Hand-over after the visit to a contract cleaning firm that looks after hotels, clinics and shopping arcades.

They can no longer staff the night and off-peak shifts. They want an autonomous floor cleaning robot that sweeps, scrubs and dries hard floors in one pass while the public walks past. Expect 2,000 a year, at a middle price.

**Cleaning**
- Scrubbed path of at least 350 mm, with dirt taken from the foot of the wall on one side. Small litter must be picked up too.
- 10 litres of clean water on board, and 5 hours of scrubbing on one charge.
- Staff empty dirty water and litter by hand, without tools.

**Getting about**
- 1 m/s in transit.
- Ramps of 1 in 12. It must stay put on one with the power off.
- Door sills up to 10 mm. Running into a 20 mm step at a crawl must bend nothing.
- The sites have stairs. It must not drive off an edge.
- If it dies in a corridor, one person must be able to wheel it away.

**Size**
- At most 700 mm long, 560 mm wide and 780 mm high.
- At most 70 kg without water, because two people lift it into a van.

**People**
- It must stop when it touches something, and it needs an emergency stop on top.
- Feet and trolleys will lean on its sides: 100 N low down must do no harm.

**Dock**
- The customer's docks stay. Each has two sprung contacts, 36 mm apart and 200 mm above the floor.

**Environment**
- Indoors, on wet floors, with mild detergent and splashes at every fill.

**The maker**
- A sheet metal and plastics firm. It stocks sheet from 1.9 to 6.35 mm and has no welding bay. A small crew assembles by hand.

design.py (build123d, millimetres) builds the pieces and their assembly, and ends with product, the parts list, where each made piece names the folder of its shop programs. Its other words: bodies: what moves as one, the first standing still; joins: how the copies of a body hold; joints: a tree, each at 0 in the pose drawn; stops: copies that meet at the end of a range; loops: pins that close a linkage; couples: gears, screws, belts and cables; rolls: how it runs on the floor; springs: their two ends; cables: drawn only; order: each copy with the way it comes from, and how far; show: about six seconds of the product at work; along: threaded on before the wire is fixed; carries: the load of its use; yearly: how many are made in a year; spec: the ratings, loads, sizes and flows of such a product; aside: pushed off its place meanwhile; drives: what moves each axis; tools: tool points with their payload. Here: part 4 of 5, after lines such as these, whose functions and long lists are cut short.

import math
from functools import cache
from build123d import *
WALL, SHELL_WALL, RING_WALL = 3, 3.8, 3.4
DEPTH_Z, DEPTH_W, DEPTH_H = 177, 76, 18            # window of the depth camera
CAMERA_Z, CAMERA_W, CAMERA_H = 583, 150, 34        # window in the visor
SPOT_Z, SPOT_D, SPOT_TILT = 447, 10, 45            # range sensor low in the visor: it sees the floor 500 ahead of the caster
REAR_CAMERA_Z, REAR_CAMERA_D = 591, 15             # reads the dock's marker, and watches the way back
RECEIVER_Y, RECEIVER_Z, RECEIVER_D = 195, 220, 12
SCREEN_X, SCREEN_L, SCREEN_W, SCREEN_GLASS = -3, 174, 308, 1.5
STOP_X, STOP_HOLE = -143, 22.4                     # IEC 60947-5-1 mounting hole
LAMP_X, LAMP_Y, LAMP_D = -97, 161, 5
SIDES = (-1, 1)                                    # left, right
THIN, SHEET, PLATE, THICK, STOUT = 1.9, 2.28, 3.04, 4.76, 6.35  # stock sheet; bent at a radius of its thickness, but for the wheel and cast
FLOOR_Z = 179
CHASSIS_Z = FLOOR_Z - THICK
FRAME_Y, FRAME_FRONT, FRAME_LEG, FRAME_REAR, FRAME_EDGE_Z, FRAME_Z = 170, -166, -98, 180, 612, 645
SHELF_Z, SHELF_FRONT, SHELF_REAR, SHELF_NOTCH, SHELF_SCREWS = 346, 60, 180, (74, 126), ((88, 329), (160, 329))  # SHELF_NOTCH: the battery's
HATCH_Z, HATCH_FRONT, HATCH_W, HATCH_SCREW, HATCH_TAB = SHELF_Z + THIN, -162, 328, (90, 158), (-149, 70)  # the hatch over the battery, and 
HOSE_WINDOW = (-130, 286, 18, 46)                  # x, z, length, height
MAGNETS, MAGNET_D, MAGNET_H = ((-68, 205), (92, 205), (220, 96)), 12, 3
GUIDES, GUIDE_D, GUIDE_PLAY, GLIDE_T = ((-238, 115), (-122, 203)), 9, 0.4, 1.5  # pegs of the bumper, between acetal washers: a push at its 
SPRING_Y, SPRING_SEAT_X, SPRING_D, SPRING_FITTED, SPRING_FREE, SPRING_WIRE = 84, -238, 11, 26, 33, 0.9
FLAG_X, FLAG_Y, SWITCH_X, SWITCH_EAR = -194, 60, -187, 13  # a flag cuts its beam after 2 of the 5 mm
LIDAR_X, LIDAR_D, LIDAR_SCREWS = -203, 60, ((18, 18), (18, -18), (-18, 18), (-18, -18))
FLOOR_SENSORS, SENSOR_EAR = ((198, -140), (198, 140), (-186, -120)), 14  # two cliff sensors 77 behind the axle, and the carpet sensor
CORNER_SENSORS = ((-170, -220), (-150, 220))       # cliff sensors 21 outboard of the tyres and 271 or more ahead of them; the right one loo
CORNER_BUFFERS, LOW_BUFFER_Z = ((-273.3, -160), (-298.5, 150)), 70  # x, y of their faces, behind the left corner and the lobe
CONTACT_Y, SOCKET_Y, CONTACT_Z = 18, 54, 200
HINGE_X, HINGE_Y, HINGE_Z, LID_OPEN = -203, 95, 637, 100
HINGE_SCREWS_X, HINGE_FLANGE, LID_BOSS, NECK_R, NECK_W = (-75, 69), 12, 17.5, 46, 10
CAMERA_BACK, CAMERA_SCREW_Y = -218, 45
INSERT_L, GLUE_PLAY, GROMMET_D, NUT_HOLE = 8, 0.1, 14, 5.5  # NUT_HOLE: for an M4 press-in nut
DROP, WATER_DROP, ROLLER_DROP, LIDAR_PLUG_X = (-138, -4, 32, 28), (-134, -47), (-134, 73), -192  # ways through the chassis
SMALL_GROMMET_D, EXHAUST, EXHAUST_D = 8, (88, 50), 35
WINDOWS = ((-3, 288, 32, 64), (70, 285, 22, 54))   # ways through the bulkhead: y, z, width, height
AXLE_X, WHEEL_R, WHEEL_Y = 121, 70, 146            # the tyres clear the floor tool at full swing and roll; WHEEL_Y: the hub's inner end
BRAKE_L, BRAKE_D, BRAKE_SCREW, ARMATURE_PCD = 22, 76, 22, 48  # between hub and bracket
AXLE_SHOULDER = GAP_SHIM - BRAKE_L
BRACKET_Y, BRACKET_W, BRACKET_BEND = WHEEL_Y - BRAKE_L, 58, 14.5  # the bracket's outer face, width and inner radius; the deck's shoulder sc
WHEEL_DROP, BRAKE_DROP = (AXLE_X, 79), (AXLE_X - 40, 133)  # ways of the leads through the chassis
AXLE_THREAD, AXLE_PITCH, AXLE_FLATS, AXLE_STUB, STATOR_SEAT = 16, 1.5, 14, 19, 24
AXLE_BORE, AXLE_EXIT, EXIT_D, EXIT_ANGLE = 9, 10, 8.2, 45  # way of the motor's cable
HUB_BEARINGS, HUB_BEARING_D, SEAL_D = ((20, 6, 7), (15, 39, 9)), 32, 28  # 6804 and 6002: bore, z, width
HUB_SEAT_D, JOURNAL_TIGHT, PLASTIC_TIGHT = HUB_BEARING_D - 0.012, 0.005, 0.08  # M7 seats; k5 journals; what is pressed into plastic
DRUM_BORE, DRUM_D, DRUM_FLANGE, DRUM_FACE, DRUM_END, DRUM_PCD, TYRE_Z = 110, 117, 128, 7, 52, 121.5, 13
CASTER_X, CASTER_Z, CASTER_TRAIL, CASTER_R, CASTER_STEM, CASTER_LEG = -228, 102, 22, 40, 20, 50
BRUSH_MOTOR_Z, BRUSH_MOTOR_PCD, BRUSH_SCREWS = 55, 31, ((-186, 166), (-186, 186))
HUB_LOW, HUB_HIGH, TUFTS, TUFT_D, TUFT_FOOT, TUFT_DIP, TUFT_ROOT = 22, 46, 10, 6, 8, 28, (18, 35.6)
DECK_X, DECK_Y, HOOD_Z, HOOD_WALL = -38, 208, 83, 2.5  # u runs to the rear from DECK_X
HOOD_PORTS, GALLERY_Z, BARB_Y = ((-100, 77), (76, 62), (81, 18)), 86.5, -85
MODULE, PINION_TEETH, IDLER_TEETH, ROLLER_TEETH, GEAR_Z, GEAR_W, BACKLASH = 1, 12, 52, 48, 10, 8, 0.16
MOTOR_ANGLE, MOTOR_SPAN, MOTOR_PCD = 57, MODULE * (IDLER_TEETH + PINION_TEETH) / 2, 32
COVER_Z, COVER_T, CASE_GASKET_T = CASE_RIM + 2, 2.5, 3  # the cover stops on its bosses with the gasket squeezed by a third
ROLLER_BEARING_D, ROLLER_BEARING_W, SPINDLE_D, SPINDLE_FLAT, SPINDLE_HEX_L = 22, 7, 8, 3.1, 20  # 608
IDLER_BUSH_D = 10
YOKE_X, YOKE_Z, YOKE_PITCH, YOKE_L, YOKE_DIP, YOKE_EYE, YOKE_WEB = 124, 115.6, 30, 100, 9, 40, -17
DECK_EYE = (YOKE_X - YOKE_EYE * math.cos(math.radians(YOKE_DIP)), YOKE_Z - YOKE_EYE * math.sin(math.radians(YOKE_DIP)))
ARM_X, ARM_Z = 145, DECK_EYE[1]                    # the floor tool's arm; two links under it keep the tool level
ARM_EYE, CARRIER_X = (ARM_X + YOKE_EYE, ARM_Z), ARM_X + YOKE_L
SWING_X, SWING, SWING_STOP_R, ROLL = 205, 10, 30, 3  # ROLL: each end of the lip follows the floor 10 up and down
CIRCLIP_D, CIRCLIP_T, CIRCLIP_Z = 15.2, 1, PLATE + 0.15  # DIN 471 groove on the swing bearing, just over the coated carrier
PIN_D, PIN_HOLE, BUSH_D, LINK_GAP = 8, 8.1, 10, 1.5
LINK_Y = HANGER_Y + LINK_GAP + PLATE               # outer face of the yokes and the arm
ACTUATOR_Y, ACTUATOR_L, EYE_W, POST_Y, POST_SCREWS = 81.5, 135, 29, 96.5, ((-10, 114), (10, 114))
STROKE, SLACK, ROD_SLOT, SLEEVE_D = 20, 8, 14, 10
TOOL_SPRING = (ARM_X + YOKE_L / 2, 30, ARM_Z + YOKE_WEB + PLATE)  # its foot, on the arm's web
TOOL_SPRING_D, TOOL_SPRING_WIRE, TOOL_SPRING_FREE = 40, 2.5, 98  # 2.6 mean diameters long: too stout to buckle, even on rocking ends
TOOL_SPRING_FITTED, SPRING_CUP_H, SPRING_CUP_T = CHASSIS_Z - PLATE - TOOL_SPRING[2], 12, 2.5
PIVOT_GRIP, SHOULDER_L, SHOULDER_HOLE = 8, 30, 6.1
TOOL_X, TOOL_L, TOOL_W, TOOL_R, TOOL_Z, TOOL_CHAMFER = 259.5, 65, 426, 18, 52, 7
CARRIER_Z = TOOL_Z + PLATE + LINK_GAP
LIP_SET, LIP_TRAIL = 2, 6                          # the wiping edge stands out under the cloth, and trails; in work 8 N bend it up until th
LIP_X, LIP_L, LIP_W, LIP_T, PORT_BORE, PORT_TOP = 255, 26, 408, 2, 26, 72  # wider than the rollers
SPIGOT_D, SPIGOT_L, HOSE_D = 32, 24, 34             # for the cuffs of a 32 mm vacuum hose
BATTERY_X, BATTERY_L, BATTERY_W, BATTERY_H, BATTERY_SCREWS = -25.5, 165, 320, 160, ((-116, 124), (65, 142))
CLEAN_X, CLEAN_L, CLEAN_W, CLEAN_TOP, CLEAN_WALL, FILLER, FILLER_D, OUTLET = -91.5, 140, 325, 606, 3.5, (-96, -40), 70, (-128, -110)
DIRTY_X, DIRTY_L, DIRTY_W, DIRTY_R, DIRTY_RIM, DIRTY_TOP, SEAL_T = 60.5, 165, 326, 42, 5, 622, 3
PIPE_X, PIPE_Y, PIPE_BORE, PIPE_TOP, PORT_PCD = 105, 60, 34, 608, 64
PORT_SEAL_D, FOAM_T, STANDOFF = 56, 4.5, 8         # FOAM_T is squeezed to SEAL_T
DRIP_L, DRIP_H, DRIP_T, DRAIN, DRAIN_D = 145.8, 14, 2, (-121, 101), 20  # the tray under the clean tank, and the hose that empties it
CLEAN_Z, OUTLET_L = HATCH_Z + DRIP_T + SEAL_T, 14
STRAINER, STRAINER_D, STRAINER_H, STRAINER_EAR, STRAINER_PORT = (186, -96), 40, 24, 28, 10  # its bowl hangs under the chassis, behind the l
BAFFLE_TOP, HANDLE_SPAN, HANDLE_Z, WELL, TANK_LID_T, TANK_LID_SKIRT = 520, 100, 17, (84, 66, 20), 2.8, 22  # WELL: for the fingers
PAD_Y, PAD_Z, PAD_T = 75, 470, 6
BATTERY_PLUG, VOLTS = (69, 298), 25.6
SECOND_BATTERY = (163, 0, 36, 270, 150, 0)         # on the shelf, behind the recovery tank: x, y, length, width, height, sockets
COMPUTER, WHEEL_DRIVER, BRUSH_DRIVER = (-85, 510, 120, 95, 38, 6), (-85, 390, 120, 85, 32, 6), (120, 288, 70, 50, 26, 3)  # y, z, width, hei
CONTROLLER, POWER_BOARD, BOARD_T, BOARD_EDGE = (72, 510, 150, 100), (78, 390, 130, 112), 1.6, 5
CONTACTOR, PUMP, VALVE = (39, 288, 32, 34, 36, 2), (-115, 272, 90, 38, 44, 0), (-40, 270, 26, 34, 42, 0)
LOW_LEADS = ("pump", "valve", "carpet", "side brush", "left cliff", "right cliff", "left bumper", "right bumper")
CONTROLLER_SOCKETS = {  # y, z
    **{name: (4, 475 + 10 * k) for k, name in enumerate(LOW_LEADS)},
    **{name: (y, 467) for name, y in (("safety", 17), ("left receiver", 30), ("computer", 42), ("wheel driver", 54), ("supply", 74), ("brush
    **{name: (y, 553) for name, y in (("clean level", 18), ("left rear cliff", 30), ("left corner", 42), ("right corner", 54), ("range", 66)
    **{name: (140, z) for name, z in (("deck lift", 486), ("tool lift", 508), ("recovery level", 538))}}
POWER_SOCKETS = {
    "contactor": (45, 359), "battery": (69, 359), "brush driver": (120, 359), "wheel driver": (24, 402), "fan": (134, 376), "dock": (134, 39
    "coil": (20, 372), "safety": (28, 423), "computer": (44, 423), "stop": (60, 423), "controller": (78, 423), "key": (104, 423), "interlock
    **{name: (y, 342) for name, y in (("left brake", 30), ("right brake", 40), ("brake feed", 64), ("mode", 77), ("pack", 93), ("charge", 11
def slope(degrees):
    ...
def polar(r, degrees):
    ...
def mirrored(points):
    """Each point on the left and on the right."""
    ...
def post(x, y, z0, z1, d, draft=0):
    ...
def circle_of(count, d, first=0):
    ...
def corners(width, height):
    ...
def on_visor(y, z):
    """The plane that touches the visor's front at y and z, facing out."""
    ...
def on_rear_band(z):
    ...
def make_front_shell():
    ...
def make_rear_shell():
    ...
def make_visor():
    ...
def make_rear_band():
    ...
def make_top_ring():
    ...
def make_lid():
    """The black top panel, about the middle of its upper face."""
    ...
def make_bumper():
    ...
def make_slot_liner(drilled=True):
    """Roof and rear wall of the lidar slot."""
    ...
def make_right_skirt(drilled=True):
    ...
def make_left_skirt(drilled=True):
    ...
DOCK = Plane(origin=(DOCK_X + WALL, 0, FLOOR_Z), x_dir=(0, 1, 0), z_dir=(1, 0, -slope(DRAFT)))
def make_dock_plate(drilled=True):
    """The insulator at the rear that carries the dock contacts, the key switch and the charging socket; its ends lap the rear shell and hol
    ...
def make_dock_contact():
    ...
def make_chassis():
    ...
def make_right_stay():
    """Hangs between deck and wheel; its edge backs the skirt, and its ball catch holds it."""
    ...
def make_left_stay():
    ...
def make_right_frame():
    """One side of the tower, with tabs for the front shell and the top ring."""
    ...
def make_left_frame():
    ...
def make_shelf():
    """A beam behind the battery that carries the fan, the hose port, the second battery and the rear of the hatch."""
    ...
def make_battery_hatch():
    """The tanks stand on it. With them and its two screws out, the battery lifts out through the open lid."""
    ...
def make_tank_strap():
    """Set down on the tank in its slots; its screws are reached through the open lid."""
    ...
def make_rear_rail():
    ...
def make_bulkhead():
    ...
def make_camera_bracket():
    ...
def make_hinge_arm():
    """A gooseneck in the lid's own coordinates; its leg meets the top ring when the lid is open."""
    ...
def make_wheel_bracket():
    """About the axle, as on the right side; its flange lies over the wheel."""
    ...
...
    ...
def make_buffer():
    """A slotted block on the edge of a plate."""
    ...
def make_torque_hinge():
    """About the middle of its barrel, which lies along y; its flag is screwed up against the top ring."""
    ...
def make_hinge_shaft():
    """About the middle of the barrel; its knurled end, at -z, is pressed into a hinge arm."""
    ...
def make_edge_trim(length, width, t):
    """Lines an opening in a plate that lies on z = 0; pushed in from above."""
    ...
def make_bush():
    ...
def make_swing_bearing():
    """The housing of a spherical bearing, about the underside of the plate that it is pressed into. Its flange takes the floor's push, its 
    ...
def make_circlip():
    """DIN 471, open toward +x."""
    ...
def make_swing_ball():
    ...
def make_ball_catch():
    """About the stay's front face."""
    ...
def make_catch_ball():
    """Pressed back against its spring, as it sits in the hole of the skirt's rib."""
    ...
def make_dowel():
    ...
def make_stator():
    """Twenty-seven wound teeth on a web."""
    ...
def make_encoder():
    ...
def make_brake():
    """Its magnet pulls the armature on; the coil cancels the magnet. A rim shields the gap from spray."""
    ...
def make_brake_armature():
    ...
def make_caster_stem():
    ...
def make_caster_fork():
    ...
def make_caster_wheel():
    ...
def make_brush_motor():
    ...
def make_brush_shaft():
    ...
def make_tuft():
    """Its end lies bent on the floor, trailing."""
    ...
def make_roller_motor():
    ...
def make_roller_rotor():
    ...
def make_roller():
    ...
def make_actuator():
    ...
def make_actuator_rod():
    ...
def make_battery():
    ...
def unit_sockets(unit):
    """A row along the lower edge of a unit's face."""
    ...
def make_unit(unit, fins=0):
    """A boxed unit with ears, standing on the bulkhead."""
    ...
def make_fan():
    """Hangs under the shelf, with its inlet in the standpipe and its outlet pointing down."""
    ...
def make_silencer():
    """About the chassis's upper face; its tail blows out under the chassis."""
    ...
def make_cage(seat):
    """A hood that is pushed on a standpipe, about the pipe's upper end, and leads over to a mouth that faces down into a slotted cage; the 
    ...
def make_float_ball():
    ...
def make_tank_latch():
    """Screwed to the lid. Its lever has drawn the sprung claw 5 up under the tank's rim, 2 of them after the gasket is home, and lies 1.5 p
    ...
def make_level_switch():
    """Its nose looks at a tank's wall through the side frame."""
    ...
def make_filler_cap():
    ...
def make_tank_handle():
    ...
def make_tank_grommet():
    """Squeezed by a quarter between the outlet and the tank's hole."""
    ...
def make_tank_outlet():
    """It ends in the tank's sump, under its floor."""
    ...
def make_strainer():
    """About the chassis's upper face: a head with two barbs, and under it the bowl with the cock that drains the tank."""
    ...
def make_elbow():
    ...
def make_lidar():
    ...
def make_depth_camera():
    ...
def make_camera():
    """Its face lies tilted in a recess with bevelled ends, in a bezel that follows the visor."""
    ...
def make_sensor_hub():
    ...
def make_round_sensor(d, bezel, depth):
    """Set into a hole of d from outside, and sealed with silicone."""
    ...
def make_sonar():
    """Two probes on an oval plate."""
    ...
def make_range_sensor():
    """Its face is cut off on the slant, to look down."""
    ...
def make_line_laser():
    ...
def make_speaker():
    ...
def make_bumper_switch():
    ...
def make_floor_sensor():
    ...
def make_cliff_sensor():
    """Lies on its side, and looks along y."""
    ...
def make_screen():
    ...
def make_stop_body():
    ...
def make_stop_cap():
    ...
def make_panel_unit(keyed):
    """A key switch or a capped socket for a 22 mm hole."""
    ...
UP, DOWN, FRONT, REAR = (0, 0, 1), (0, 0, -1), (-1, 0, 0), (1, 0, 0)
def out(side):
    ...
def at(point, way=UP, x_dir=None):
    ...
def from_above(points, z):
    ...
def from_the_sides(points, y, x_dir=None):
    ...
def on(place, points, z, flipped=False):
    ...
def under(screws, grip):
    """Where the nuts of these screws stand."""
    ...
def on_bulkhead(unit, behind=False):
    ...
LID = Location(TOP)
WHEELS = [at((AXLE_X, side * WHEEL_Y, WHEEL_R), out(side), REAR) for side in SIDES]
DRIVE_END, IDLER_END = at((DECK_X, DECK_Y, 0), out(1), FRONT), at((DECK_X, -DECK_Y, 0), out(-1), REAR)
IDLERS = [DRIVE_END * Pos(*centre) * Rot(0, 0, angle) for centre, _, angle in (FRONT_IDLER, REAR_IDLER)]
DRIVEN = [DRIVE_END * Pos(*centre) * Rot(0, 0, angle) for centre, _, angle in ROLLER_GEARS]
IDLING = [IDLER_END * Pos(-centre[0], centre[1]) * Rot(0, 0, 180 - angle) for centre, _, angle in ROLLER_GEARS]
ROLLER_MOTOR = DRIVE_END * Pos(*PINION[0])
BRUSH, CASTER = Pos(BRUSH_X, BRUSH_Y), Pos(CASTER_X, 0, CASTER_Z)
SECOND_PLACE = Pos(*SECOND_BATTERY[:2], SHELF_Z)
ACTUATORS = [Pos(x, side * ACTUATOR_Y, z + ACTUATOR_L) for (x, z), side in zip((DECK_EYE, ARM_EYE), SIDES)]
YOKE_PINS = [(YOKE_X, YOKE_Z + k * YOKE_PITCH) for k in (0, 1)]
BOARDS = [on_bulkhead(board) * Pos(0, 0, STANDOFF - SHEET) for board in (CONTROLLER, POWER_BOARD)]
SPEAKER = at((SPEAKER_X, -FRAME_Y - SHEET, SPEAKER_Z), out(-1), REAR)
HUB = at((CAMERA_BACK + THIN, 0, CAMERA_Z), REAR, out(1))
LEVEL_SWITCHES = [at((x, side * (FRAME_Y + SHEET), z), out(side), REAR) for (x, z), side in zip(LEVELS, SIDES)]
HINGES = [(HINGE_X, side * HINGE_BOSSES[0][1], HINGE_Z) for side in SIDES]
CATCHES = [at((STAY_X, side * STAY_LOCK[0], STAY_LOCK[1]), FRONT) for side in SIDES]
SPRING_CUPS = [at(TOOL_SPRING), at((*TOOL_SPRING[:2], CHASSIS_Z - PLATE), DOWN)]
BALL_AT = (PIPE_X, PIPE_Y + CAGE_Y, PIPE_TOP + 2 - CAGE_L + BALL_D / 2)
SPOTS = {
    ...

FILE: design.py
    "Contact nut": {"dock": on(Location(DOCK), [(side * CONTACT_Y, CONTACT_Z - FLOOR_Z) for side in SIDES], -WALL, True)},
    "Ring nut": {"dock": on(Location(DOCK), [(side * SOCKET_Y, CONTACT_Z - FLOOR_Z) for side in SIDES], -WALL, True), "stop": on(LID, [(STOP_X, 0)], -WALL, True)},
    "Hose cuff": {"tool": [at((LIP_X, 0, PORT_TOP))], "port": [at((PIPE_X, -PIPE_Y, SHELF_Z - SHEET - SPIGOT_L), DOWN)]},
    "Grommet": {"chassis": from_above([WATER_DROP, ROLLER_DROP, *mirrored([WHEEL_DROP])], CHASSIS_Z)},
    "Small grommet": {"chassis": from_above(mirrored([BRAKE_DROP]), CHASSIS_Z)},
    "Gallery plug": {"hood": from_the_sides([(DECK_X, GALLERY_Z)], DECK_Y - 0.5)},
}
SPOTS["Roller bearing inner ring"] = SPOTS["Roller bearing outer ring"]
SPOTS["E-clip"] = {
    **{use: [place * Pos(0, 0, -PIVOT_GRIP - 0.72) for place in places] for use, places in SPOTS["Pivot pin"].items()},
    "driven": [place * Pos(0, 0, spindle_groove(True) + 0.05) for place in DRIVEN],
    "idling": [place * Pos(0, 0, spindle_groove(False) + 0.05) for place in IDLING]}
SPOTS["Nut M6"] = {"upper": under(SPOTS["Shoulder screw"]["upper"], THICK), "lower": under(SPOTS["Shoulder screw"]["lower"], PLATE)}
SPOTS["Lock nut M6"] = {"wheel brackets": under(SPOTS["Screw M6x20"]["wheel brackets"], STOUT + THICK)}
M4 = SPOTS["Screw M4x8"]
TAB_NUTS = under(M4["shells"][:4], WALL + SHEET) + under(M4["ring"], 2.5 + SHEET) + under(M4["strap"], 2 * SHEET)
SPOTS["Press nut"] = {
    "Left frame": TAB_NUTS[::2] + under(M4["speaker"], 2 + SHEET), "Right frame": TAB_NUTS[1::2], "Shelf": under(M4["shelf"], 2 * SHEET) + under(M4["hatch"], THIN + SHEET) + under(M4["second battery"], 3 + SHEET),
    "Bulkhead": under(M4["bulkhead"], 2 * SHEET) + under(M4["units"] + M4["pump and valve"], 3 + SHEET),
    "Rear rail": under(M4["rails"], 2 * SHEET) + under(M4["shells"][4:], WALL + SHEET)}


def every(piece, shape):
    return [place * shape for places in SPOTS[piece].values() for place in places]


def both(places, shape):
    return [place * shape for place in places]


if __name__ == "__main__":
    assembly = Compound(children=[
        Location() * make_chassis(),  # Chassis-1
        Location() * make_front_shell(),  # Front shell-1
        Location() * make_rear_shell(),  # Rear shell-1
        Location() * make_visor(),  # Visor-1
        Location() * make_rear_band(),  # Rear band-1
        Location() * make_top_ring(),  # Top ring-1
        LID * make_lid(),  # Lid-1
        Location() * make_bumper(),  # Bumper-1
        Location() * make_slot_liner(),  # Slot liner-1
        Location() * make_left_skirt(),  # Left skirt-1
        Location() * make_right_skirt(),  # Right skirt-1
        Location() * make_left_stay(),  # Left stay-1
        Location() * make_right_stay(),  # Right stay-1
        *both(CATCHES, make_ball_catch()),  # Ball catch
        *both(CATCHES, make_catch_ball()),  # Catch ball
        Location() * make_dock_plate(),  # Dock plate-1
        Location() * make_left_frame(),  # Left frame-1
        Location() * make_right_frame(),  # Right frame-1
        Location() * make_shelf(),  # Shelf-1
        Location() * make_battery_hatch(),  # Battery hatch-1
        Location() * make_bulkhead(),  # Bulkhead-1
        Location() * make_tank_strap(),  # Tank strap-1
        Location() * make_rear_rail(),  # Rear rail-1
        Location() * make_camera_bracket(),  # Camera bracket-1
        *both([LID * Pos(0, y) for y in (-HINGE_Y - PLATE, HINGE_Y)], make_hinge_arm()),  # Hinge arm
        *both([Pos(*point) for point in HINGES], make_torque_hinge()),  # Torque hinge
        *both([at(point, out(side)) for point, side in zip(HINGES, SIDES)], make_hinge_shaft()),  # Hinge shaft
        *both([Location((AXLE_X, side * BRACKET_Y, WHEEL_R), (0, 0, 90 - 90 * side)) for side in SIDES], make_wheel_bracket()),  # Wheel bracket
        *both(WHEELS, make_axle()),  # Axle
        *both(WHEELS, make_stator()),  # Stator
        *both(WHEELS, make_encoder()),  # Encoder
        *both(WHEELS, ring(64, 76, DRUM_FACE, 12.4)),  # Pole ring
        *both(WHEELS, make_brake()),  # Brake
        *both(WHEELS, make_brake_armature()),  # Brake armature
        *both(WHEELS, ring(AXLE_THREAD + 0.1, 22, -BRAKE_L, AXLE_SHOULDER)),  # Gap shim
        *both(WHEELS, ring(99, DRUM_BORE - 0.04, 15, 40)),  # Magnet ring
        *both(WHEELS, make_drum()),  # Drum
        *both(WHEELS, make_drum_cover()),  # Drum cover
        *both(WHEELS, make_tyre()),  # Tyre
        *both(WHEELS, ring(HUB_BEARINGS[0][0] + JOURNAL_TIGHT, SEAL_D + PLASTIC_TIGHT, 1.5, 5.5)),  # Shaft seal
        *both([place * Pos(0, 0, -BRAKE_L - STOUT - 3) for place in WHEELS], ring(17, 30, 0, 3)),  # Axle washer
        *both([place * Pos(0, 0, -BRAKE_L - STOUT - 3) * Rot(180, 0, 0) for place in WHEELS], make_nut(AXLE_THREAD, 24, 8)),  # Axle nut
        Pos(CASTER_X, 0) * make_caster_bracket(),  # Caster bracket-1
        *both([Pos(x, y) for x, y in CORNER_BUFFERS], make_buffer_bracket()),  # Buffer bracket
        *every("Buffer", make_buffer()),  # Buffer
        CASTER * make_caster_stem(),  # Caster stem-1
        CASTER * make_caster_fork(),  # Caster fork-1
        at((CASTER_X + CASTER_TRAIL, 0, CASTER_R), out(1)) * make_caster_wheel(),  # Caster wheel-1
        CASTER * Pos(0, 0, THICK) * make_lock_nut(10),  # Caster nut-1
        BRUSH * make_brush_bracket(),  # Brush bracket-1
        BRUSH * Pos(0, 0, BRUSH_MOTOR_Z) * make_brush_motor(),  # Brush motor-1
        BRUSH * Pos(0, 0, BRUSH_MOTOR_Z) * make_brush_shaft(),  # Brush shaft-1
        BRUSH * make_brush_hub(),  # Brush hub-1
        Pos(DECK_X, 0) * make_hood(),  # Hood-1
        Pos(DECK_X, 0) * make_litter_tray(),  # Litter tray-1
        Pos(DECK_X, BARB_Y, GALLERY_Z + 7.5) * make_elbow(),  # Water elbow-1
        DRIVE_END * make_gear_case(),  # Gear case-1
        DRIVE_END * make_gear_cover(),  # Gear cover-1
        DRIVE_END * Pos(0, 0, COVER_Z - CASE_GASKET_T) * make_gear_gasket(),  # Gear gasket-1
        IDLER_END * make_idler_plate(),  # Idler plate-1
        ROLLER_MOTOR * make_roller_motor(),  # Roller motor-1
        ROLLER_MOTOR * make_roller_rotor(),  # Roller motor rotor-1
        IDLERS[0] * Pos(0, 0, GEAR_Z) * make_front_idler_gear(),  # Front idler gear-1
        IDLERS[1] * Pos(0, 0, GEAR_Z) * make_idler_gear(),  # Idler gear-1
        *both([place * Pos(0, 0, GEAR_Z) for place in IDLERS], ring(6.04, IDLER_BUSH_D, 0, GEAR_W)),  # Idler bush
        *both([place * Pos(0, 0, 1.5) for place in IDLERS], make_dowel()),  # Idler pin
        DRIVEN[0] * Pos(0, 0, GEAR_Z) * make_roller_gear(),  # Roller gear-1
        DRIVEN[1] * Pos(0, 0, GEAR_Z) * make_rear_roller_gear(),  # Rear roller gear-1
        *both(DRIVEN, make_drive_spindle()),  # Drive spindle
        *both(IDLING, make_idler_spindle()),  # Idler spindle
        *both([place * Pos(0, 0, -DECK_Y) for place in DRIVEN], make_roller()),  # Roller
        Location() * make_hanger(),  # Hanger-1
        Location() * make_deck_bracket(),  # Deck bracket-1
        *both([Location((x, 0, z), (0, -YOKE_DIP, 0)) for x, z in YOKE_PINS], make_yoke()),  # Yoke
        Pos(ARM_X, 0, ARM_Z) * make_tool_arm(),  # Tool arm-1
        *both([Pos(ARM_X, y, ARM_Z - YOKE_PITCH) for y in (-LINK_Y, LINK_Y - PLATE)], make_tool_link()),  # Tool link
        Location() * make_tool_carrier(),  # Tool carrier-1
        Pos(SWING_X, 0, CARRIER_Z) * make_swing_bearing(),  # Swing bearing-1
        Pos(SWING_X, 0, CARRIER_Z) * make_swing_ball(),  # Swing ball-1
        Pos(SWING_X, 0, CARRIER_Z + CIRCLIP_Z) * make_circlip(),  # Swing circlip-1
        Pos(SWING_X - SWING_STOP_R, 0, TOOL_Z + PLATE) * ring(PIN_D + 0.2, 14, 0, 1),  # Swing washer-1
        *both(SPRING_CUPS, make_spring_cup()),  # Spring cup
        *both([Location((x, 0, 0), (0, 0, 90 - 90 * side)) for (x, _), side in zip((DECK_EYE, ARM_EYE), SIDES)], make_actuator_post()),  # Actuator post
        *both(ACTUATORS, make_actuator()),  # Actuator
        *both(ACTUATORS, make_actuator_rod()),  # Actuator rod

        *every("Sleeve", ring(PIN_D + 0.04, SLEEVE_D, 0.5 - EYE_W / 2, EYE_W / 2 - 0.5)),  # Sleeve
        Pos(*TOOL_SPRING) * ring(TOOL_SPRING_D - 2 * TOOL_SPRING_WIRE, TOOL_SPRING_D, 0, TOOL_SPRING_FITTED),  # Tool spring-1
        Location() * make_swing_plate(),  # Swing plate-1
        Location() * make_tool_body(),  # Tool body-1
        Location() * make_squeegee_lip(),  # Squeegee lip-1
        Location() * make_sole(),  # Sole-1
        Pos(0, 0, LIP_SET) * make_mop_cloth(),  # Mop cloth-1
        Location() * make_clean_tank(),  # Clean tank-1
        Pos(*FILLER, CLEAN_TOP + 16) * make_filler_cap(),  # Filler cap-1
        Pos(*STRAINER, FLOOR_Z) * make_strainer(),  # Strainer-1
        Pos(0, 0, HATCH_Z) * make_drip_tray(),  # Drip tray-1
        on_bulkhead((0, HATCH_Z + DRIP_H - 5), True) * make_tray_seal(),  # Tray seal-1
        Pos(*OUTLET, CLEAN_Z - OUTLET_L) * make_tank_outlet(),  # Tank outlet-1
        Pos(*OUTLET, CLEAN_Z - OUTLET_L) * make_tank_grommet(),  # Tank grommet-1
        *both([on_bulkhead((side * PAD_Y, PAD_Z), True) for side in SIDES], make_tank_pad()),  # Tank pad
        Location() * make_recovery_tank(),  # Recovery tank-1
        Pos(0, 0, DIRTY_TOP + SEAL_T - FOAM_T) * make_tank_gasket(),  # Tank gasket-1
        Pos(0, 0, DIRTY_TOP + SEAL_T) * make_tank_lid(),  # Tank lid-1
        Pos(0, 0, DIRTY_TOP + SEAL_T + HANDLE_Z) * make_tank_handle(),  # Tank handle-1
        *both([Location((DIRTY_X, side * DIRTY_W / 2, DIRTY_TOP), (0, 0, 90 - 90 * side)) for side in SIDES], make_tank_latch()),  # Tank latch
        Location((PIPE_X, -PIPE_Y, PIPE_TOP), (0, 0, 180)) * make_cage(False),  # Sieve-1
        Pos(PIPE_X, PIPE_Y, PIPE_TOP) * make_cage(True),  # Float cage-1
        Pos(*BALL_AT) * make_float_ball(),  # Float ball-1
        *both(LEVEL_SWITCHES, make_level_switch()),  # Level switch
        *both([Pos(PIPE_X, side * PIPE_Y, SHELF_Z) for side in SIDES] + [Pos(*OUTLET, HATCH_Z + DRIP_T)], make_port_seal()),  # Port seal
        Pos(PIPE_X, -PIPE_Y, SHELF_Z - SHEET) * make_hose_port(),  # Hose port-1
        Pos(PIPE_X, PIPE_Y, SHELF_Z - SHEET) * make_fan(),  # Suction fan-1
        Pos(*EXHAUST, FLOOR_Z) * make_silencer(),  # Silencer-1
        on_bulkhead(PUMP, True) * make_unit(PUMP),  # Pump-1
        on_bulkhead(VALVE, True) * make_unit(VALVE),  # Water valve-1
        Pos(0, 0, FLOOR_Z) * make_battery(),  # Battery-1
        SECOND_PLACE * make_unit(SECOND_BATTERY),  # Second battery-1
        on_bulkhead(COMPUTER) * make_unit(COMPUTER, 13),  # Computer-1
        on_bulkhead(WHEEL_DRIVER) * make_unit(WHEEL_DRIVER, 13),  # Wheel driver-1
        on_bulkhead(BRUSH_DRIVER) * make_unit(BRUSH_DRIVER, 7),  # Brush driver-1
        on_bulkhead(CONTACTOR) * make_unit(CONTACTOR),  # Contactor-1
        BOARDS[0] * make_controller_board(),  # Controller board-1
        BOARDS[1] * make_power_board(),  # Power board-1
        Pos(LIDAR_X, 0, FLOOR_Z) * make_lidar(),  # Lidar-1
        Pos(0, 0, DEPTH_Z) * make_depth_camera(),  # Depth camera-1
        Pos(0, 0, CAMERA_Z) * make_camera(),  # Stereo camera-1
        Location(on_visor(0, SPOT_Z)) * make_range_sensor(),  # Range sensor-1
        Location(on_rear_band(REAR_CAMERA_Z)) * make_round_sensor(REAR_CAMERA_D, 20, 20),  # Rear camera-1
        HUB * make_sensor_hub(),  # Sensor hub-1
        SPEAKER * make_speaker(),  # Speaker-1
        *both([Location((SWITCH_X, side * FLAG_Y, FLOOR_Z), (0, 0, 90 - 90 * side)) for side in SIDES], make_bumper_switch()),  # Bumper switch
        *both([at((SPRING_SEAT_X, side * SPRING_Y, CHASSIS_Z + THICK / 2), FRONT) for side in SIDES], ring(SPRING_D - 2 * SPRING_WIRE, SPRING_D, 0, SPRING_FITTED)),  # Bumper spring
        *both([at((x, y, CHASSIS_Z), DOWN, REAR) for x, y in FLOOR_SENSORS[:2]], make_floor_sensor()),  # Rear cliff sensor
        *every("Cliff sensor", make_cliff_sensor()),  # Cliff sensor
        *both([at((x, y, CHASSIS_Z), DOWN, out(1)) for x, y in CORNER_SENSORS], make_floor_sensor()),  # Corner cliff sensor
        at((*FLOOR_SENSORS[2], CHASSIS_Z), DOWN, REAR) * make_floor_sensor(),  # Carpet sensor-1
        LID * Pos(SCREEN_X, 0) * make_screen(),  # Touchscreen-1
        LID * Pos(STOP_X, 0) * make_stop_body(),  # Stop switch-1
        LID * Pos(STOP_X, 0) * make_stop_cap(),  # Stop button-1
        LID * Pos(LAMP_X, LAMP_Y) * solid_of(post(0, 0, -10, 0.3, LAMP_D - GLUE_PLAY)),  # Status lamp-1
        Location(DOCK) * Pos(-SOCKET_Y, CONTACT_Z - FLOOR_Z) * make_panel_unit(True),  # Key switch-1
        Location(DOCK) * Pos(SOCKET_Y, CONTACT_Z - FLOOR_Z) * make_panel_unit(False),  # Charging socket-1
        *every("Dock contact", make_dock_contact()),  # Dock contact
        *every("Contact nut", make_nut(6, 10, 3)),  # Contact nut
        *every("Ring nut", make_nut(22, 25, 4)),  # Ring nut
        *every("Sonar", make_sonar()),  # Sonar
        *every("Receiver", make_round_sensor(RECEIVER_D, 15, 9)),  # Receiver
        *every("Line laser", make_line_laser()),  # Line laser
        *every("Tuft", make_tuft()),  # Tuft
        *every("Magnet", solid_of(post(0, 0, 0, MAGNET_H, MAGNET_D))),  # Magnet
        *every("Cover bearing inner ring", ring(HUB_BEARINGS[0][0], 23.8, 0, HUB_BEARINGS[0][2])),  # Cover bearing inner ring
        *every("Cover bearing outer ring", ring(23.9, HUB_BEARING_D, 0, HUB_BEARINGS[0][2])),  # Cover bearing outer ring
        *every("Drum bearing inner ring", ring(HUB_BEARINGS[1][0], 20.4, 0, HUB_BEARINGS[1][2])),  # Drum bearing inner ring
        *every("Drum bearing outer ring", ring(20.5, HUB_BEARING_D, 0, HUB_BEARINGS[1][2])),  # Drum bearing outer ring
        *every("Roller bearing inner ring", ring(SPINDLE_D, 12.5, 0, ROLLER_BEARING_W)),  # Roller bearing inner ring
        *every("Roller bearing outer ring", ring(12.6, ROLLER_BEARING_D, 0, ROLLER_BEARING_W)),  # Roller bearing outer ring
        *every("Bush", make_bush()),  # Bush
        *every("Hose cuff", make_hose_cuff()),  # Hose cuff
        *every("Grommet", make_grommet(GROMMET_D, 8.2)),  # Grommet
        *every("Small grommet", make_grommet(SMALL_GROMMET_D, 3.2)),  # Small grommet
        Pos(*DROP[:2], CHASSIS_Z) * make_edge_trim(*DROP[2:], THICK),  # Chassis trim-1
        on_bulkhead(WINDOWS[0]) * Pos(0, 0, -SHEET) * make_edge_trim(*WINDOWS[0][2:], SHEET),  # Signal trim-1
        on_bulkhead(WINDOWS[1]) * Pos(0, 0, -SHEET) * make_edge_trim(*WINDOWS[1][2:], SHEET),  # Power trim-1
        at((HOSE_WINDOW[0], -FRAME_Y, HOSE_WINDOW[1]), out(-1), REAR) * make_edge_trim(*HOSE_WINDOW[2:], SHEET),  # Hose trim-1
        *every("Pivot pin", make_clevis_pin(PIN_D, PIVOT_GRIP, 6)),  # Pivot pin
        *every("Shoulder screw", make_shoulder_screw()),  # Shoulder screw
        *every("Nut M6", make_nut(6, 10, 5.2)),  # Nut M6
        *every("Lock nut M6", make_lock_nut(6)),  # Lock nut M6
        *every("Lock nut M5", make_lock_nut(5)),  # Lock nut M5
        *every("Press nut", make_press_nut()),  # Press nut
        *every("E-clip", make_e_clip(6, 12)),  # E-clip
        *every("Gallery plug", make_set_screw()),  # Gallery plug
        *every("Guide washer", ring(3.7, 18, 0, GLIDE_T)),  # Guide washer
        *every("Glide washer", ring(GUIDE_D, 18, 0, GLIDE_T)),  # Glide washer
        *every("Standoff", ring(3, 4.24, 0, STANDOFF)),  # Standoff
        *every("Insert M4", ring(4, 5 + PLASTIC_TIGHT / 2, -INSERT_L, 0)),  # Insert M4
        *every("Insert M5", ring(5, 6 + PLASTIC_TIGHT / 2, -INSERT_L, 0)),  # Insert M5
        *every("Knob", make_hand_screw(5, 10)),  # Knob
        *every("Thumb screw", make_hand_screw(4, 12)),  # Thumb screw
        *every("Screw M6x20", make_button_screw(6, 20)),  # Screw M6x20
        *every("Screw M5x16", make_button_screw(5, 16)),  # Screw M5x16
        *every("Screw M5x10", make_button_screw(5, 10)),  # Screw M5x10
        *every("Screw M5x8", make_button_screw(5, 8)),  # Screw M5x8
        *every("Screw M4x8", make_button_screw(4, 8)),  # Screw M4x8
        *every("Screw M4x12", make_button_screw(4, 12)),  # Screw M4x12
        *every("Screw M3x8", make_pan_screw(3, 8, 5.6, 2.4)),  # Screw M3x8
        *every("Screw M3x6", make_pan_screw(3, 6, 5.6, 2.4)),  # Screw M3x6
        *every("Screw 3.5x13", make_pan_screw(3.5, 13, 6.6, 2.9)),  # Screw 3.5x13
    ])


# ---------------------------------------------------------------- the product
def copies(piece, *uses):
    """The names of a piece's copies for these purposes, or of all."""
    listed = [use for use, places in SPOTS[piece].items() for _ in places]
    return [f"{piece}-{k + 1}" for k, use in enumerate(listed) if use in uses or not uses]


def one(*pieces, k=1):
    return [f"{piece}-{k}" for piece in pieces]


def two(*pieces):
    return one(*pieces) + one(*pieces, k=2)


def put(names, way=UP, travel=40):
    return {"put": names, "from": list(way), "travel": travel}


def put_along(names, *moves):
    return {"put": names, "path": [list(move) for move in moves]}


def fit(piece, use, travel=20, way=(0, 0, 1)):
    """Steps that bring each copy in along one of its own axes."""
    steps = {}
    for name, place in zip(copies(piece, use), SPOTS[piece][use]):
        steps.setdefault(tuple(round(v, 5) + 0 for v in (place * Pos(way)).position - place.position), []).append(name)
    return [put(names, direction, travel) for direction, names in steps.items()]


def pinned(use):
    return fit("Pivot pin", use, 14) + fit("E-clip", use, 12, (-1, 0, 0))


def bearing(kind, use, k=0):
    return [copies(f"{kind} bearing {ring} ring", use)[k] for ring in ("inner", "outer")]


def group(name, first, *steps):
    return {"group": name, "steps": [{"put": first}, *steps]}


def made(name, material, finish, **more):
    return {name: {"folder": name.lower().replace(" ", "_"), "material": material, "finish": finish, **more}}


def bought(names, what, finish, grams=None, **more):
    return {name: {"bought": what, "finish": finish, **({"grams": grams} if grams else {}), **more} for name in ([names] if isinstance(names, str) else names)}


def thread(d, pitch, start, end, male=False):
    return {"male": male, "d": d, "pitch": pitch, "from": list(start), "to": list(end)}


def threads(points, d, pitch, z0, z1, male=False):
    return [thread(d, pitch, (x, y, z0), (x, y, z1), male) for x, y in points]


BLUE, BLACK, GLOSS, COATED, ZINC = "#a3c4e2 plastic", "#1b1c1f plastic", "#08090a plastic", "dark grey paint", "zinc steel"
AXIS = [(0, 0)]
PIECES = {
    **made("Front shell", "PC-ABS", BLUE), **made("Rear shell", "PC-ABS", BLUE), **made("Top ring", "PC-ABS", BLUE),
    **made("Visor", "PC-ABS", GLOSS), **made("Rear band", "PC-ABS", GLOSS), **made("Lid", "PC-ABS", "#242527 plastic"),
    **made("Bumper", "PC-ABS", BLACK), **made("Slot liner", "ABS", BLACK), **made("Left skirt", "ABS", BLACK), **made("Right skirt", "ABS", BLACK),
    **made("Dock plate", "PA6-GF30 V0", BLACK), **made("Dock contact", "brass C360", "nickel", threads=threads(AXIS, 6, 1, -2, -12, True)),
    **made("Chassis", "mild steel S235", COATED), **made("Wheel bracket", "structural steel S355", COATED),
    **{name: piece for title in ("Left frame", "Right frame", "Shelf", "Battery hatch", "Bulkhead", "Tank strap", "Rear rail", "Camera bracket") for name, piece in made(title, "steel DC01", ZINC).items()},
    **made("Hinge arm", "structural steel S355", ZINC), **made("Caster bracket", "structural steel S355", "black paint"),
    **{name: piece for title in ("Buffer bracket", "Brush bracket", "Left stay", "Right stay", "Hanger", "Deck bracket", "Yoke", "Tool arm", "Tool link", "Tool carrier", "Actuator post", "Swing plate")
       for name, piece in made(title, "mild steel S235", "black paint").items()},
    **made("Axle", "stainless steel 303", "stainless steel", threads=threads(AXIS, AXLE_THREAD, AXLE_PITCH, -BRAKE_L - AXLE_STUB, -BRAKE_L - 3, True)),
    **made("Drum", "aluminium A380", "dark grey paint"), **made("Drum cover", "aluminium A380", "dark grey paint"), **made("Tyre", "rubber NR", "#c9c9c6 plastic"),
    **made("Brush hub", "PA6-GF30", BLACK), **made("Hood", "aluminium 6063-T6", "aluminium"), **made("Litter tray", "PP", "#c8742a plastic"),
    **made("Gear case", "PBT-GF30", BLACK), **made("Gear cover", "PBT-GF30", BLACK), **made("Idler plate", "PBT-GF30", BLACK), **made("Gear gasket", "foam", "black rubber"),
    **made("Roller gear", "PBT-GF30", "#d9d2b8 plastic"), **made("Idler gear", "PBT-GF30", "#d9d2b8 plastic"),
    **made("Rear roller gear", "acetal (POM)", "white plastic"), **made("Front idler gear", "acetal (POM)", "white plastic"),
    **made("Spring cup", "PA6-GF30", BLACK), **made("Drip tray", "PP", "#70767c plastic"), **made("Tray seal", "foam", "black rubber"),
    **made("Drive spindle", "stainless steel 303", "stainless steel"), **made("Idler spindle", "stainless steel 303", "stainless steel"),
    **made("Tool body", "PA6-GF30", "#26272b plastic"), **made("Squeegee lip", "rubber NR", "#d8d5c8 plastic"),
    **made("Sole", "aluminium 5052-H32", "black paint"), **made("Mop cloth", "felt", "#ecebe6 plastic"),
    **made("Clean tank", "HDPE", "#e6e8e4 plastic"), **made("Recovery tank", "PP", "#70767c plastic"), **made("Tank lid", "ABS", "#70767c plastic"),
    **made("Tank gasket", "foam", "black rubber"), **made("Port seal", "foam", "black rubber"), **made("Tank pad", "foam", "black rubber"), **made("Hose port", "PP", BLACK),
    **made("Bumper spring", "stainless steel 304", "stainless steel"), **made("Tool spring", "stainless steel 304", "stainless steel"),
    **made("Controller board", "FR4", "green plastic"), **made("Power board", "FR4", "green plastic"),
    **bought("Stator", "frameless brushless motor 24 V 150 W, 6 N m, outer rotor", "copper", 950),
    **bought("Magnet ring", "frameless brushless motor 24 V 150 W, 6 N m, outer rotor", "steel", 340),
    **bought("Encoder", "magnetic ring encoder 4096 counts with Hall sensors 5 V, read head and pole ring", "green plastic", 15),
    **bought("Pole ring", "magnetic ring encoder 4096 counts with Hall sensors 5 V, read head and pole ring", "#3a3530 plastic", 30),
    **bought("Brake", "permanent-magnet brake 24 V 11 W, 5 N m, on when unpowered", ZINC, 380), **bought("Brake armature", "permanent-magnet brake 24 V 11 W, 5 N m, on when unpowered", "steel", 95),
    **bought("Shaft seal", "lip seal 20 x 28 x 4", "black rubber", 3, material="rubber NBR"),
    **bought(["Caster stem", "Caster fork"], "swivel castor 80 mm, 80 kg, M10 stem", ZINC), **bought("Caster wheel", "swivel castor 80 mm, 80 kg, M10 stem", "dark grey plastic", 140),
    **bought("Brush motor", "geared DC motor 37 mm 24 V 15 W, 30:1", "steel", 280, threads=threads(circle_of(4, BRUSH_MOTOR_PCD, 45), 3, 0.5, 0, 6)),
    **bought("Brush shaft", "geared DC motor 37 mm 24 V 15 W, 30:1", "steel", 12, threads=threads(AXIS, 3, 0.5, HUB_LOW + 3 - BRUSH_MOTOR_Z, HUB_LOW + 11 - BRUSH_MOTOR_Z)),
    **bought("Tuft", "nylon bristle tuft 6 mm", "black plastic", 1.5, material="PA6"),
    **bought("Roller motor", "brushless motor 57 mm 24 V 150 W 3000 rpm with Hall sensors and 12-tooth pinion", "black paint", 850, threads=threads(circle_of(4, MOTOR_PCD, 25), 3, 0.5, 0, -6)),
    **bought("Roller motor rotor", "brushless motor 57 mm 24 V 150 W 3000 rpm with Hall sensors and 12-tooth pinion", "steel", 380),
    **bought("Roller", "nylon roller brush 76 x 400", "#3d5f8c plastic", 450, material="PA6"),
    **bought("Actuator", "linear actuator 24 V 20 W 400 N, 20 stroke, lead screw, Hall feedback, limit switches, slotted rod eye", "aluminium", 210),
    **bought("Actuator rod", "linear actuator 24 V 20 W 400 N, 20 stroke, lead screw, Hall feedback, limit switches, slotted rod eye", "stainless steel", 50),
    **bought("Water elbow", "hose elbow M5 with sealing washer, 6 mm barb", "brass", 6, threads=threads(AXIS, 5, 0.8, 0, -4, True)),
    **bought("Filler cap", "vented snap-in cap 70", "#2a6fb8 plastic", 24, material="LDPE"), **bought("Tank outlet", "push-in tank outlet, 6 mm barb", "white plastic", 2, material="PP"),
    **bought("Strainer", "bowl strainer 80 mesh with drain cock, 6 mm barbs, shuts when its bowl is off", "white plastic", 60, material="PP"),
    **bought("Sieve", "inlet hood with sieve basket, for 35 mm pipe", "white plastic", 25, material="PP"),
    **bought("Float cage", "float shut-off with ball, for 35 mm pipe", "white plastic", 22, material="PP"), **bought("Float ball", "float shut-off with ball, for 35 mm pipe", "#e8c020 plastic", 5, material="PP"),
    **bought("Level switch", "capacitive level switch 5 V, reads through a plastic wall at 12 mm", "black plastic", 9),
    **bought("Tank grommet", "push-in rubber bush 7 x 10 for a tank", "black rubber", 0.7, material="rubber EPDM"),
    **bought("Tank handle", "strap handle 100 mm, PVC on spring steel", "black plastic", 14),
    **bought("Idler bush", "sintered bronze bush 6 x 10 x 8", "bronze", material="bronze"),
    **bought("Press nut", "press-in nut M4 with knurled collar, for sheet over 2 mm", ZINC, threads=threads(AXIS, 4, 0.7, -1.8, 3.2)),
    **{name: piece for title in ("Chassis trim", "Signal trim", "Power trim", "Hose trim") for name, piece in bought(title, f"rubber edge strip, cut to length as {title.lower()}", "black rubber", 2, material="rubber EPDM").items()},
    **bought("Tank latch", "over-centre toggle latch with sprung claw, 150 N, stainless", "stainless steel", 22),
    **bought(["Ball catch", "Catch ball"], "press-in ball plunger 8 x 9, 12 N, stainless", "stainless steel", 1.2),
    **bought("Gap shim", "shim ring 16 x 22 x 0.3, DIN 988", "stainless steel", 0.4),
    **bought(["Swing bearing", "Swing ball"], "flanged polymer spherical bearing 8 x 16 x 4.7, grooved for a circlip", "#c9b458 plastic", 0.5, material="acetal (POM)"),
    **bought("Swing circlip", "circlip 16 x 1, DIN 471, stainless", "stainless steel", material="stainless spring steel 301", flexible=True),
    **bought("Swing washer", "acetal washer 8.2 x 14 x 1", "white plastic", 0.2, material="acetal (POM)"),
    **bought("Suction fan", "brushless suction fan 24 V 250 W 15 kPa with driver and tacho output, 32 mm outlet", "#3a3c40 plastic", 750, threads=threads(circle_of(3, PORT_PCD), 4, 0.7, 0, -9)),
    **bought("Silencer", "push-on silencer for a 32 mm air outlet, foam-lined", "#3a3c40 plastic", 45, material="PP"),
    **bought("Pump", "diaphragm pump 24 V 8 W 0.5 l/min", "#3a3c40 plastic", 260), **bought("Water valve", "solenoid valve 24 V 4 W, normally shut", "white plastic", 90),
    **bought("Battery", "LiFePO4 battery 25.6 V 50 Ah with protection board, 40 A fuse, thermistor, CAN gauge, wake input and fused 3 A reserve output, for parallel use", "#20304a plastic", 12000),
    **bought("Second battery", "sealed LiFePO4 battery 25.6 V 12 Ah with protection board, 15 A fuse, wake input and fused 3 A reserve output, for parallel use", "#20304a plastic", 2900),
    **bought("Computer", "fanless navigation computer 9-36 V 20 W with 12 V outputs, amplifier, Wi-Fi and 4G", "black paint", 620),
    **bought("Wheel driver", "dual brushless servo driver 24 V 2 x 15 A, CAN, 2 A brake output", "aluminium", 420), **bought("Brush driver", "brushless driver 24 V 15 A, CAN", "aluminium", 140),
    **bought("Contactor", "DC contactor 24 V 60 A", "black plastic", 90),
    **bought("Lidar", "2D lidar 12 V 3 W, 25 m", GLOSS, 190, threads=threads(LIDAR_SCREWS, 3, 0.5, 0, 6)),
    **bought("Depth camera", "depth camera USB 5 V 2 W", "#3b3f42 plastic", 70),
    **bought("Stereo camera", "stereo camera USB 5 V 3 W", "#17181b plastic", 130, threads=[thread(3, 0.5, (CAMERA_BACK, side * CAMERA_SCREW_Y, 0), (CAMERA_BACK - 7, side * CAMERA_SCREW_Y, 0)) for side in SIDES]),
    **bought("Range sensor", "time-of-flight sensor 5 V, 10 mm, angled window, open-collector drop output", "#34373a plastic", 4), **bought("Sonar", "ultrasonic range module 40 kHz 5 V, two probes, own driver, serial", "#4a4e52 plastic", 14),
    **bought("Rear camera", "wide-angle camera 15 mm USB 5 V 1 W", "#17181b plastic", 10), **bought("Sensor hub", "USB hub with five serial ports and video pass-through, 12 V 1 W", "black plastic", 35),
    **bought("Receiver", "infrared receiver 5 V, 12 mm", "#160f1c plastic", 3), **bought("Line laser", "line laser sensor 5 V, class 1, serial", "#44484c plastic", 12),
    **bought("Speaker", "speaker 40 mm 4 ohm 3 W", "black plastic", 35), **bought("Bumper switch", "slotted photo switch 5 V", "black plastic", 2),
    **bought("Cliff sensor", "time-of-flight cliff switch 5 V, side-looking, open collector", "black plastic", 10),
    **bought(["Rear cliff sensor", "Corner cliff sensor"], "infrared cliff switch 5 V, open collector", "black plastic", 8), **bought("Carpet sensor", "ultrasonic carpet switch 300 kHz 5 V, own driver, open collector", "black plastic", 9),
    **bought("Touchscreen", "touchscreen 11.6 inch 12 V 8 W with cover glass 308 x 174 and lamp output", "#54565a plastic", 720),
    **bought("Stop switch", "emergency stop switch 22 mm, 2 NC, 24 V 5 A, latching", "#2b2b2b plastic", 40, threads=threads(AXIS, 22, 1, 0, -14, True)),
    **bought("Stop button", "emergency stop switch 22 mm, 2 NC, 24 V 5 A, latching", "#c2203a plastic", 8),
    **bought("Status lamp", "LED lamp 5 mm 5 V", "#8d9094 plastic", 1),
    **bought("Key switch", "key switch 22 mm 24 V 5 A, two poles, push - off - run", "steel", 45, threads=threads(AXIS, 22, 1, 0, -12, True)),
    **bought("Charging socket", "capped charging socket 22 mm 30 V 20 A, with a contact that the plug breaks", "black plastic", 25, threads=threads(AXIS, 22, 1, 0, -12, True)),
    **bought("Ring nut", "panel nut M22 x 1", "black plastic", 2, threads=threads(AXIS, 22, 1, 0, 4)),
    **bought("Bush", "flanged polymer bush 8 x 10 x 4", "#c9b458 plastic", 0.4, material="acetal (POM)"),
    **bought("Hose cuff", "push-on cuff for 32 mm vacuum hose", "black rubber", 11, material="rubber NBR"),
    **bought("Grommet", "rubber grommet 8 x 14 for 5 mm plate", "black rubber", 1.2, material="rubber NBR"),
    **bought("Small grommet", "rubber grommet 3 x 8 for 5 mm plate", "black rubber", 0.5, material="rubber NBR"),
    **bought("Buffer", "rubber edge buffer for 5 mm plate, 30 long", "black rubber", 3, material="rubber EPDM"),
    **bought("Sleeve", "polymer sleeve bush 8 x 10 x 28", "#c9b458 plastic", 1.1, material="acetal (POM)"),
    **bought("Pivot pin", "grooved clevis pin 8 x 11, stainless", "stainless steel"),
    **bought("Shoulder screw", "shoulder screw 8 x 30, M6, ISO 7379", "blackened steel", threads=threads(AXIS, 6, 1, 0, -11, True)),
    **bought(["Torque hinge", "Hinge shaft"], "one-way torque hinge 1.5 N m with flag and knurled 6 mm shaft", "stainless steel"),
    **bought("Guide washer", "acetal washer 3.7 x 18 x 1.5", "white plastic", 0.5, material="acetal (POM)"), **bought("Glide washer", "acetal washer 9 x 18 x 1.5", "white plastic", 0.4, material="acetal (POM)"),
    **bought("Knob", "hand screw M5 x 10", "black plastic", 6, threads=threads(AXIS, 5, 0.8, 0, -10, True)),
    **bought("Thumb screw", "thumb screw M4 x 12", "stainless steel", 9, threads=threads(AXIS, 4, 0.7, 0, -12, True)),
    # Bearings are the sealed kind (2RS); machine screws that have no lock nut carry a locking patch.
    **{name: {"bought": standard} for name, standard in {
        "Cover bearing inner ring": "BEARING 6804", "Cover bearing outer ring": "BEARING 6804", "Drum bearing inner ring": "BEARING 6002", "Drum bearing outer ring": "BEARING 6002",
        "Roller bearing inner ring": "BEARING 608", "Roller bearing outer ring": "BEARING 608",
        "Axle washer": "ISO7089 M16", "Axle nut": "ISO4035 M16x1.5", "Caster nut": "ISO7040 M10", "Contact nut": "ISO4035 M6", "Nut M6": "ISO4032 M6", "Lock nut M6": "ISO7040 M6", "Lock nut M5": "ISO7040 M5",
        "Idler pin": "ISO2338 6x20", "Magnet": "MAGNET 12x3",
        "E-clip": "DIN6799 6", "Gallery plug": "ISO4026 M8x8", "Standoff": "STANDOFF M3x8", "Insert M4": "INSERT M4x8", "Insert M5": "INSERT M5x8",
        "Screw M6x20": "ISO7380 M6x20", "Screw M5x16": "ISO7380 M5x16", "Screw M5x10": "ISO7380 M5x10", "Screw M5x8": "ISO7380 M5x8", "Screw M4x8": "ISO7380 M4x8", "Screw M4x12": "ISO7380 M4x12",
        "Screw M3x8": "ISO7045 M3x8", "Screw M3x6": "ISO7045 M3x6", "Screw 3.5x13": "TAPPING 3.5x13"}.items()}}
PIECES["Caster stem"]["threads"] = threads(AXIS, 10, 1.5, 0, CASTER_STEM, True)
for part in ("inner", "outer"):
    PIECES[f"Roller bearing {part} ring"] |= {"material": "stainless steel 420", "finish": "stainless steel"}
HANDS = ((1, "left", -1), (2, "right", 1))
ROLLERS = ((1, "front"), (2, "rear"))
GEARS = {"front idler": "Front idler gear-1", "rear idler": "Idler gear-1", "front roller": "Roller gear-1", "rear roller": "Rear roller gear-1", "roller rotor": "Roller motor rotor-1"}


def wheel_steps(k, hand, side):
    way, back = out(side), out(-side)
    return [group(f"{hand} stator", one("Axle", k=k), put(one("Stator", k=k), way), put(one("Encoder", k=k), back, 50), put(bearing("Cover", hand), back, 60), put(bearing("Drum", hand), way)),
            group(f"{hand} cover", one("Drum cover", k=k), put(one("Shaft seal", "Pole ring", k=k), way), put(one("Brake armature", k=k), back), *fit("Screw M3x8", f"{hand} armature")),
            group(f"{hand} wheel", one("Drum", k=k), put(one("Magnet ring", k=k), back), put(one("Tyre", k=k), way, 50), put([f"@{hand} stator"], back, 50), put([f"@{hand} cover"], back, 60),
                  *fit("Screw M3x8", f"{hand} drum"), put(one("Gap shim", k=k), back, 25))]


def nutted(sheet):
    """The first steps of a group that begins with a sheet and its nuts."""
    return one(sheet), *fit("Press nut", sheet, 8)


def joined(names, other, how):
    return [[name, other, how] for name in names]


def hinge(name, on, moves, point, axis, **more):
    return {"name": name, "type": "hinge", "on": on, "moves": moves, "at": list(point), "axis": list(axis), **more}


def slide(name, on, moves, point, axis, travel, back=0, **more):
    return {"name": name, "type": "slide", "on": on, "moves": moves, "at": list(point), "axis": list(axis), "range": [-back, travel], **more}


def lifts(rod, slot=0):
    return {"deck lift": rod, "tool lift": rod, "deck float": slot, "tool float": slot}


def across(point, y=0):
    return point[0], y, point[1]


Y, YOKE_RANGE = out(1), [-12, 2 * YOKE_DIP]


# ---------------------------------------------------------------- cables and hoses
def lead(d, finish, *points):
    """A cable along straight runs whose corners are rounded; a point on a moving body ends with that body's name."""
    spots, bodies = [Vector(*p[:3]) for p in points], [p[3] if len(p) > 3 else "frame" for p in points]
    ways = [(b - a).normalized() for a, b in zip(spots, spots[1:])]
    through = [(bodies[0], spots[0], ways[0])]
    for body, spot, before, after in zip(bodies[1:], spots[1:], ways, ways[1:]):
        reach = 3.2 * d * slope(before.get_angle(after) / 2)
        through += [(body, spot - before * reach, before), (body, spot + after * reach, after)]
    through.append((bodies[-1], spots[-1], ways[-1]))
    return {"d": d, "finish": finish, "through": [[body, [round(v, 2) for v in spot], [round(v, 4) for v in way]] for body, spot, way in through]}


def socket(table, name, x):
    """From a board's socket straight forward to x."""
    return [(BOARDS[0].position.X - BOARD_T, *table[name]), (x, *table[name])]


def controller(name, x):
    return socket(CONTROLLER_SOCKETS, name, x)

def power(name, x):
    return socket(POWER_SOCKETS, name, x)


def port(unit, k, x):
    """From a unit's socket straight forward to x."""
    face = (on_bulkhead(unit) * Pos(*unit_sockets(unit)[k], unit[4] + 4)).position
    return [tuple(face), (x, face.Y, face.Z)]


def behind(place, depth, run):
    """Along a sensor's axis into its back."""
    return [tuple((place * Pos(0, 0, -depth - more)).position) for more in (run, 0)]


def low_lead(name, *ends):
    """Down the middle of the bulkhead and through its window; most go on through the chassis, and aside under it."""
    k, y = LOW_LEADS.index(name), CONTROLLER_SOCKETS[name][0]
    x, z, drop = -192 - 4 * k, (312, 304)[k] if k < 2 else 292 - 4 * k, -120 - 4 * k
    onward = [(ends[0][0], y, z)] if k < 2 else [(drop, y, z), (drop, y, UNDER_Z), (drop - 18, math.copysign(30, ends[0][1]), UNDER_Z), (drop - 18, ends[0][1], UNDER_Z)]
    return lead(3, GREY, *controller(name, x), (x, y, z), *onward, *ends)


def corner_lead(k, hand, side):
    """Beside the other low leads, and out under a buffer bracket."""
    (x, y), ahead, z, drop = CORNER_SENSORS[k - 1], -200 - 4 * k, 292 - 4 * k, -132 - 4 * k
    start = controller(f"{hand} corner", ahead)
    return lead(3, GREY, *start, (ahead, 0, start[-1][2]), (ahead, 0, z), (drop, 0, z), (drop, 0, CORNER_Z), (x, side * 40, CORNER_Z), (x, y - side * 45, CORNER_Z), (x, y - side * 20, UNDER_Z), (x, y - side * 8, UNDER_Z))


def water_hose(start, z, port):
    """Out through the left frame, back along it, and down onto a barb of the strainer."""
    x, y = STRAINER[0], STRAINER[1] + port * STRAINER_PORT
    return lead(8, TUBE, *start, (start[-1][0], -212, start[-1][2]), (100, -208, z), (x, -196, z), (x, y, z), (x, y, FLOOR_Z + STRAINER_H + 3))


def into_dock(y, aside=0):
    """Into the back of the key switch or the socket."""
    return [(204, y + aside, CONTACT_Z), *behind(Location(DOCK) * Pos(y + aside, CONTACT_Z - FLOOR_Z), 26, 0)[1:]]


def rearward(start, x, z):
    """Round the right edge of the bulkhead and back outside the side frame."""
    return [*start, (start[-1][0], LANE_Y, start[-1][2]), (x, LANE_Y, z)]


def cores(d, apart, finishes, *points):
    """Two single cores side by side."""
    return [lead(d, finish, *(tuple(Vector(p) + Vector(apart) * side * (d / 2 + 0.3)) for p in points)) for side, finish in zip(SIDES, finishes)]


def into_axle(side):
    x, y = WHEEL_DROP
    return [(x, side * (LANE_Y + 5), 238), (x, side * y, 238), (x, side * y, WHEEL_R), (x, side * (WHEEL_Y + AXLE_EXIT - 5), WHEEL_R)]


def motor_cores(place):
    """From the end of the cable's jacket through the axle's slanted hole: three phases to the stator, and the encoder's lead."""
    leads = []
    for a, b in corners(3.2, 3.2):
        knee, phase = Vector(a, b, AXLE_EXIT - b * slope(EXIT_ANGLE / 2)), (a, b) != (1.6, 1.6)
        bend = knee + (cable_exit(19 - b) - cable_exit(0))
        points = (a, b, AXLE_EXIT - 5), knee, bend, (a, 31.9, bend.Z) if phase else (a, 28, 17)
        leads.append(lead(2.4 if phase else 3, ORANGE if phase else GREY, *(tuple((place * Pos(point)).position) for point in points)))
    return leads


def into_brake(side):
    x, y = BRAKE_DROP
    dx, dz = polar(BRAKE_D / 2, 135)
    return [(x, side * (LANE_Y - 3), 240), (x, side * y, 240), (x, side * y, WHEEL_R + AXLE_X - x), (AXLE_X + dx, side * y, WHEEL_R + dz)]


def into_rear_cliff(side):
    x, y = FLOOR_SENSORS[1]
    return [(x - 10, side * (LANE_Y - 4), 245), (x, side * y, 215), (x, side * y, CHASSIS_Z)]


def into_front_cliff(plane):
    back, way = plane.from_local_coords((0, -14, 9)), -plane.y_dir
    return [tuple(back + way * ((UNDER_Z - back.Z) / way.Z)), tuple(back)]


def hub(u, v, w):
    return tuple((HUB * Pos(u, v, w)).position)


def over_hinge(side, start_y):
    """Along the lid's axis, where it twists, and round the gooseneck beside a hinge arm."""
    y = side * (HINGE_Y - 7)
    neck = [(HINGE_X + dx, y, HINGE_Z + dz, "lid") for dx, dz in (polar(NECK_R + 9, angle) for angle in (-87, -58, -29))]
    return [(HINGE_X, start_y, HINGE_Z), (HINGE_X, y, HINGE_Z, "lid"), *neck]


GREY, DARK, RED, ORANGE, TUBE = "grey rubber", "black rubber", "red rubber", "orange rubber", "white plastic"
LANE_Y, UNDER_Z, CORNER_Z = 181, 163, 135
LAMP_FOOT, LAMP_PLUG, SCREEN_PLUG = ((LID * Pos(*point)).position for point in ((LAMP_X, LAMP_Y, -10), (-55, 128, -11), (-55, -70, -11)))
HOSE_ENDS = [cuff.position for (cuff,) in SPOTS["Hose cuff"].values()]

# Rail           source                                          volts  current            feeds
# battery        pack, with its protection and 40 A fuse         25.6   31 A, 55 A peak    power board, by 2 x 6 mm2; charged at 10 A from the dock contacts or the socket, through diodes and a 15 A fuse
# second battery in parallel with the pack, 15 A fuse            25.6   6 A, 11 A peak     power board, by 2 x 2.5 mm2; it takes its share of the pack's load and charge
# logic          battery, 5 A fuse, key switch                   25.6   2.5 A              computer (and from it lidar, depth camera, speaker and sensor hub), controller, contactor coil
# motors         battery, contactor, precharged through 22 ohm   25.6   29 A, 52 A peak    wheel driver (30 A fuse, 2 x 4 mm2), brush driver and fan (15 A, 2 x 1.5 mm2), controller's bridges and switches (5 A)
# 5 V and 3.3 V  converter and regulator on the controller       5, 3.3 0.6 A, 0.1 A       switching sensors, CAN; processor
# reserve        pack, 3 A fuse, on below its low-charge cut-off 25.6   0.9 A              the key's second pole: at run it wakes both packs, at push it frees the brakes; at off the packs' main leads are dead. The second battery's own reserve joins it at the key, each through a diode
# Hub motors with their encoders (3 x 1.5 mm2 and 7 signal cores, through the axles): wheel driver. Roller motor with its Hall sensors: brush driver.
# Both brakes: the wheel driver's brake output or the key at push, each through a diode on the power board. At push the logic rail is off, so nothing drives.
# A brake's coil must cancel its magnet, so the driver holds its full 24 V for as long as the wheels turn.
# Both drivers, the pack's gauge and the computer share the controller's CAN. The controller reads the volts at the dock contacts and at the socket.
# A plug in the socket breaks the feed of the contactor's coil and of the precharge.
# Side brush (through a resettable fuse) and both actuators (Hall feedback in the same cables): the controller's three bridges. Pump and valve: its two switches. Fan: its own driver, by a speed signal, with its tacho back.
# Six cliff switches, the range sensor, the carpet, level and bumper switches and the receivers: one input of the controller each.
# The controller allows more than 0.5 m/s only while the range sensor sees floor. A full recovery tank, an empty clean tank or a fan that races behind the shut ball stops pump and fan.
# Sonars, line lasers, stereo and rear camera, and the screen with its lamp: the sensor hub in the head.
# Three leads join the head to the tower, the hub's trunk, the range sensor's and the stop switch's; each hangs in a loop that lets the head rise 230 to be unplugged.
# One contact of the stop switch feeds the contactor's coil and the precharge; the controller closes the coil's return once the motor rail has risen.
# The other goes to the controller, which stops every driver over CAN, should the contactor stick. The computer stays on.
# Without power the brakes fall in (10 N m together; a ramp of 1 in 12 asks for 4.2), and the actuators hold by their screws.
CABLES = [
    *cores(6, Y, (RED, DARK), (BATTERY_X - BATTERY_L / 2 - 14, *BATTERY_PLUG), (-222, *BATTERY_PLUG), *power("battery", -222)[::-1]),
    *cores(6, Y, (RED, RED), *power("contactor", -232), *port(CONTACTOR, 0, -232)[::-1]),
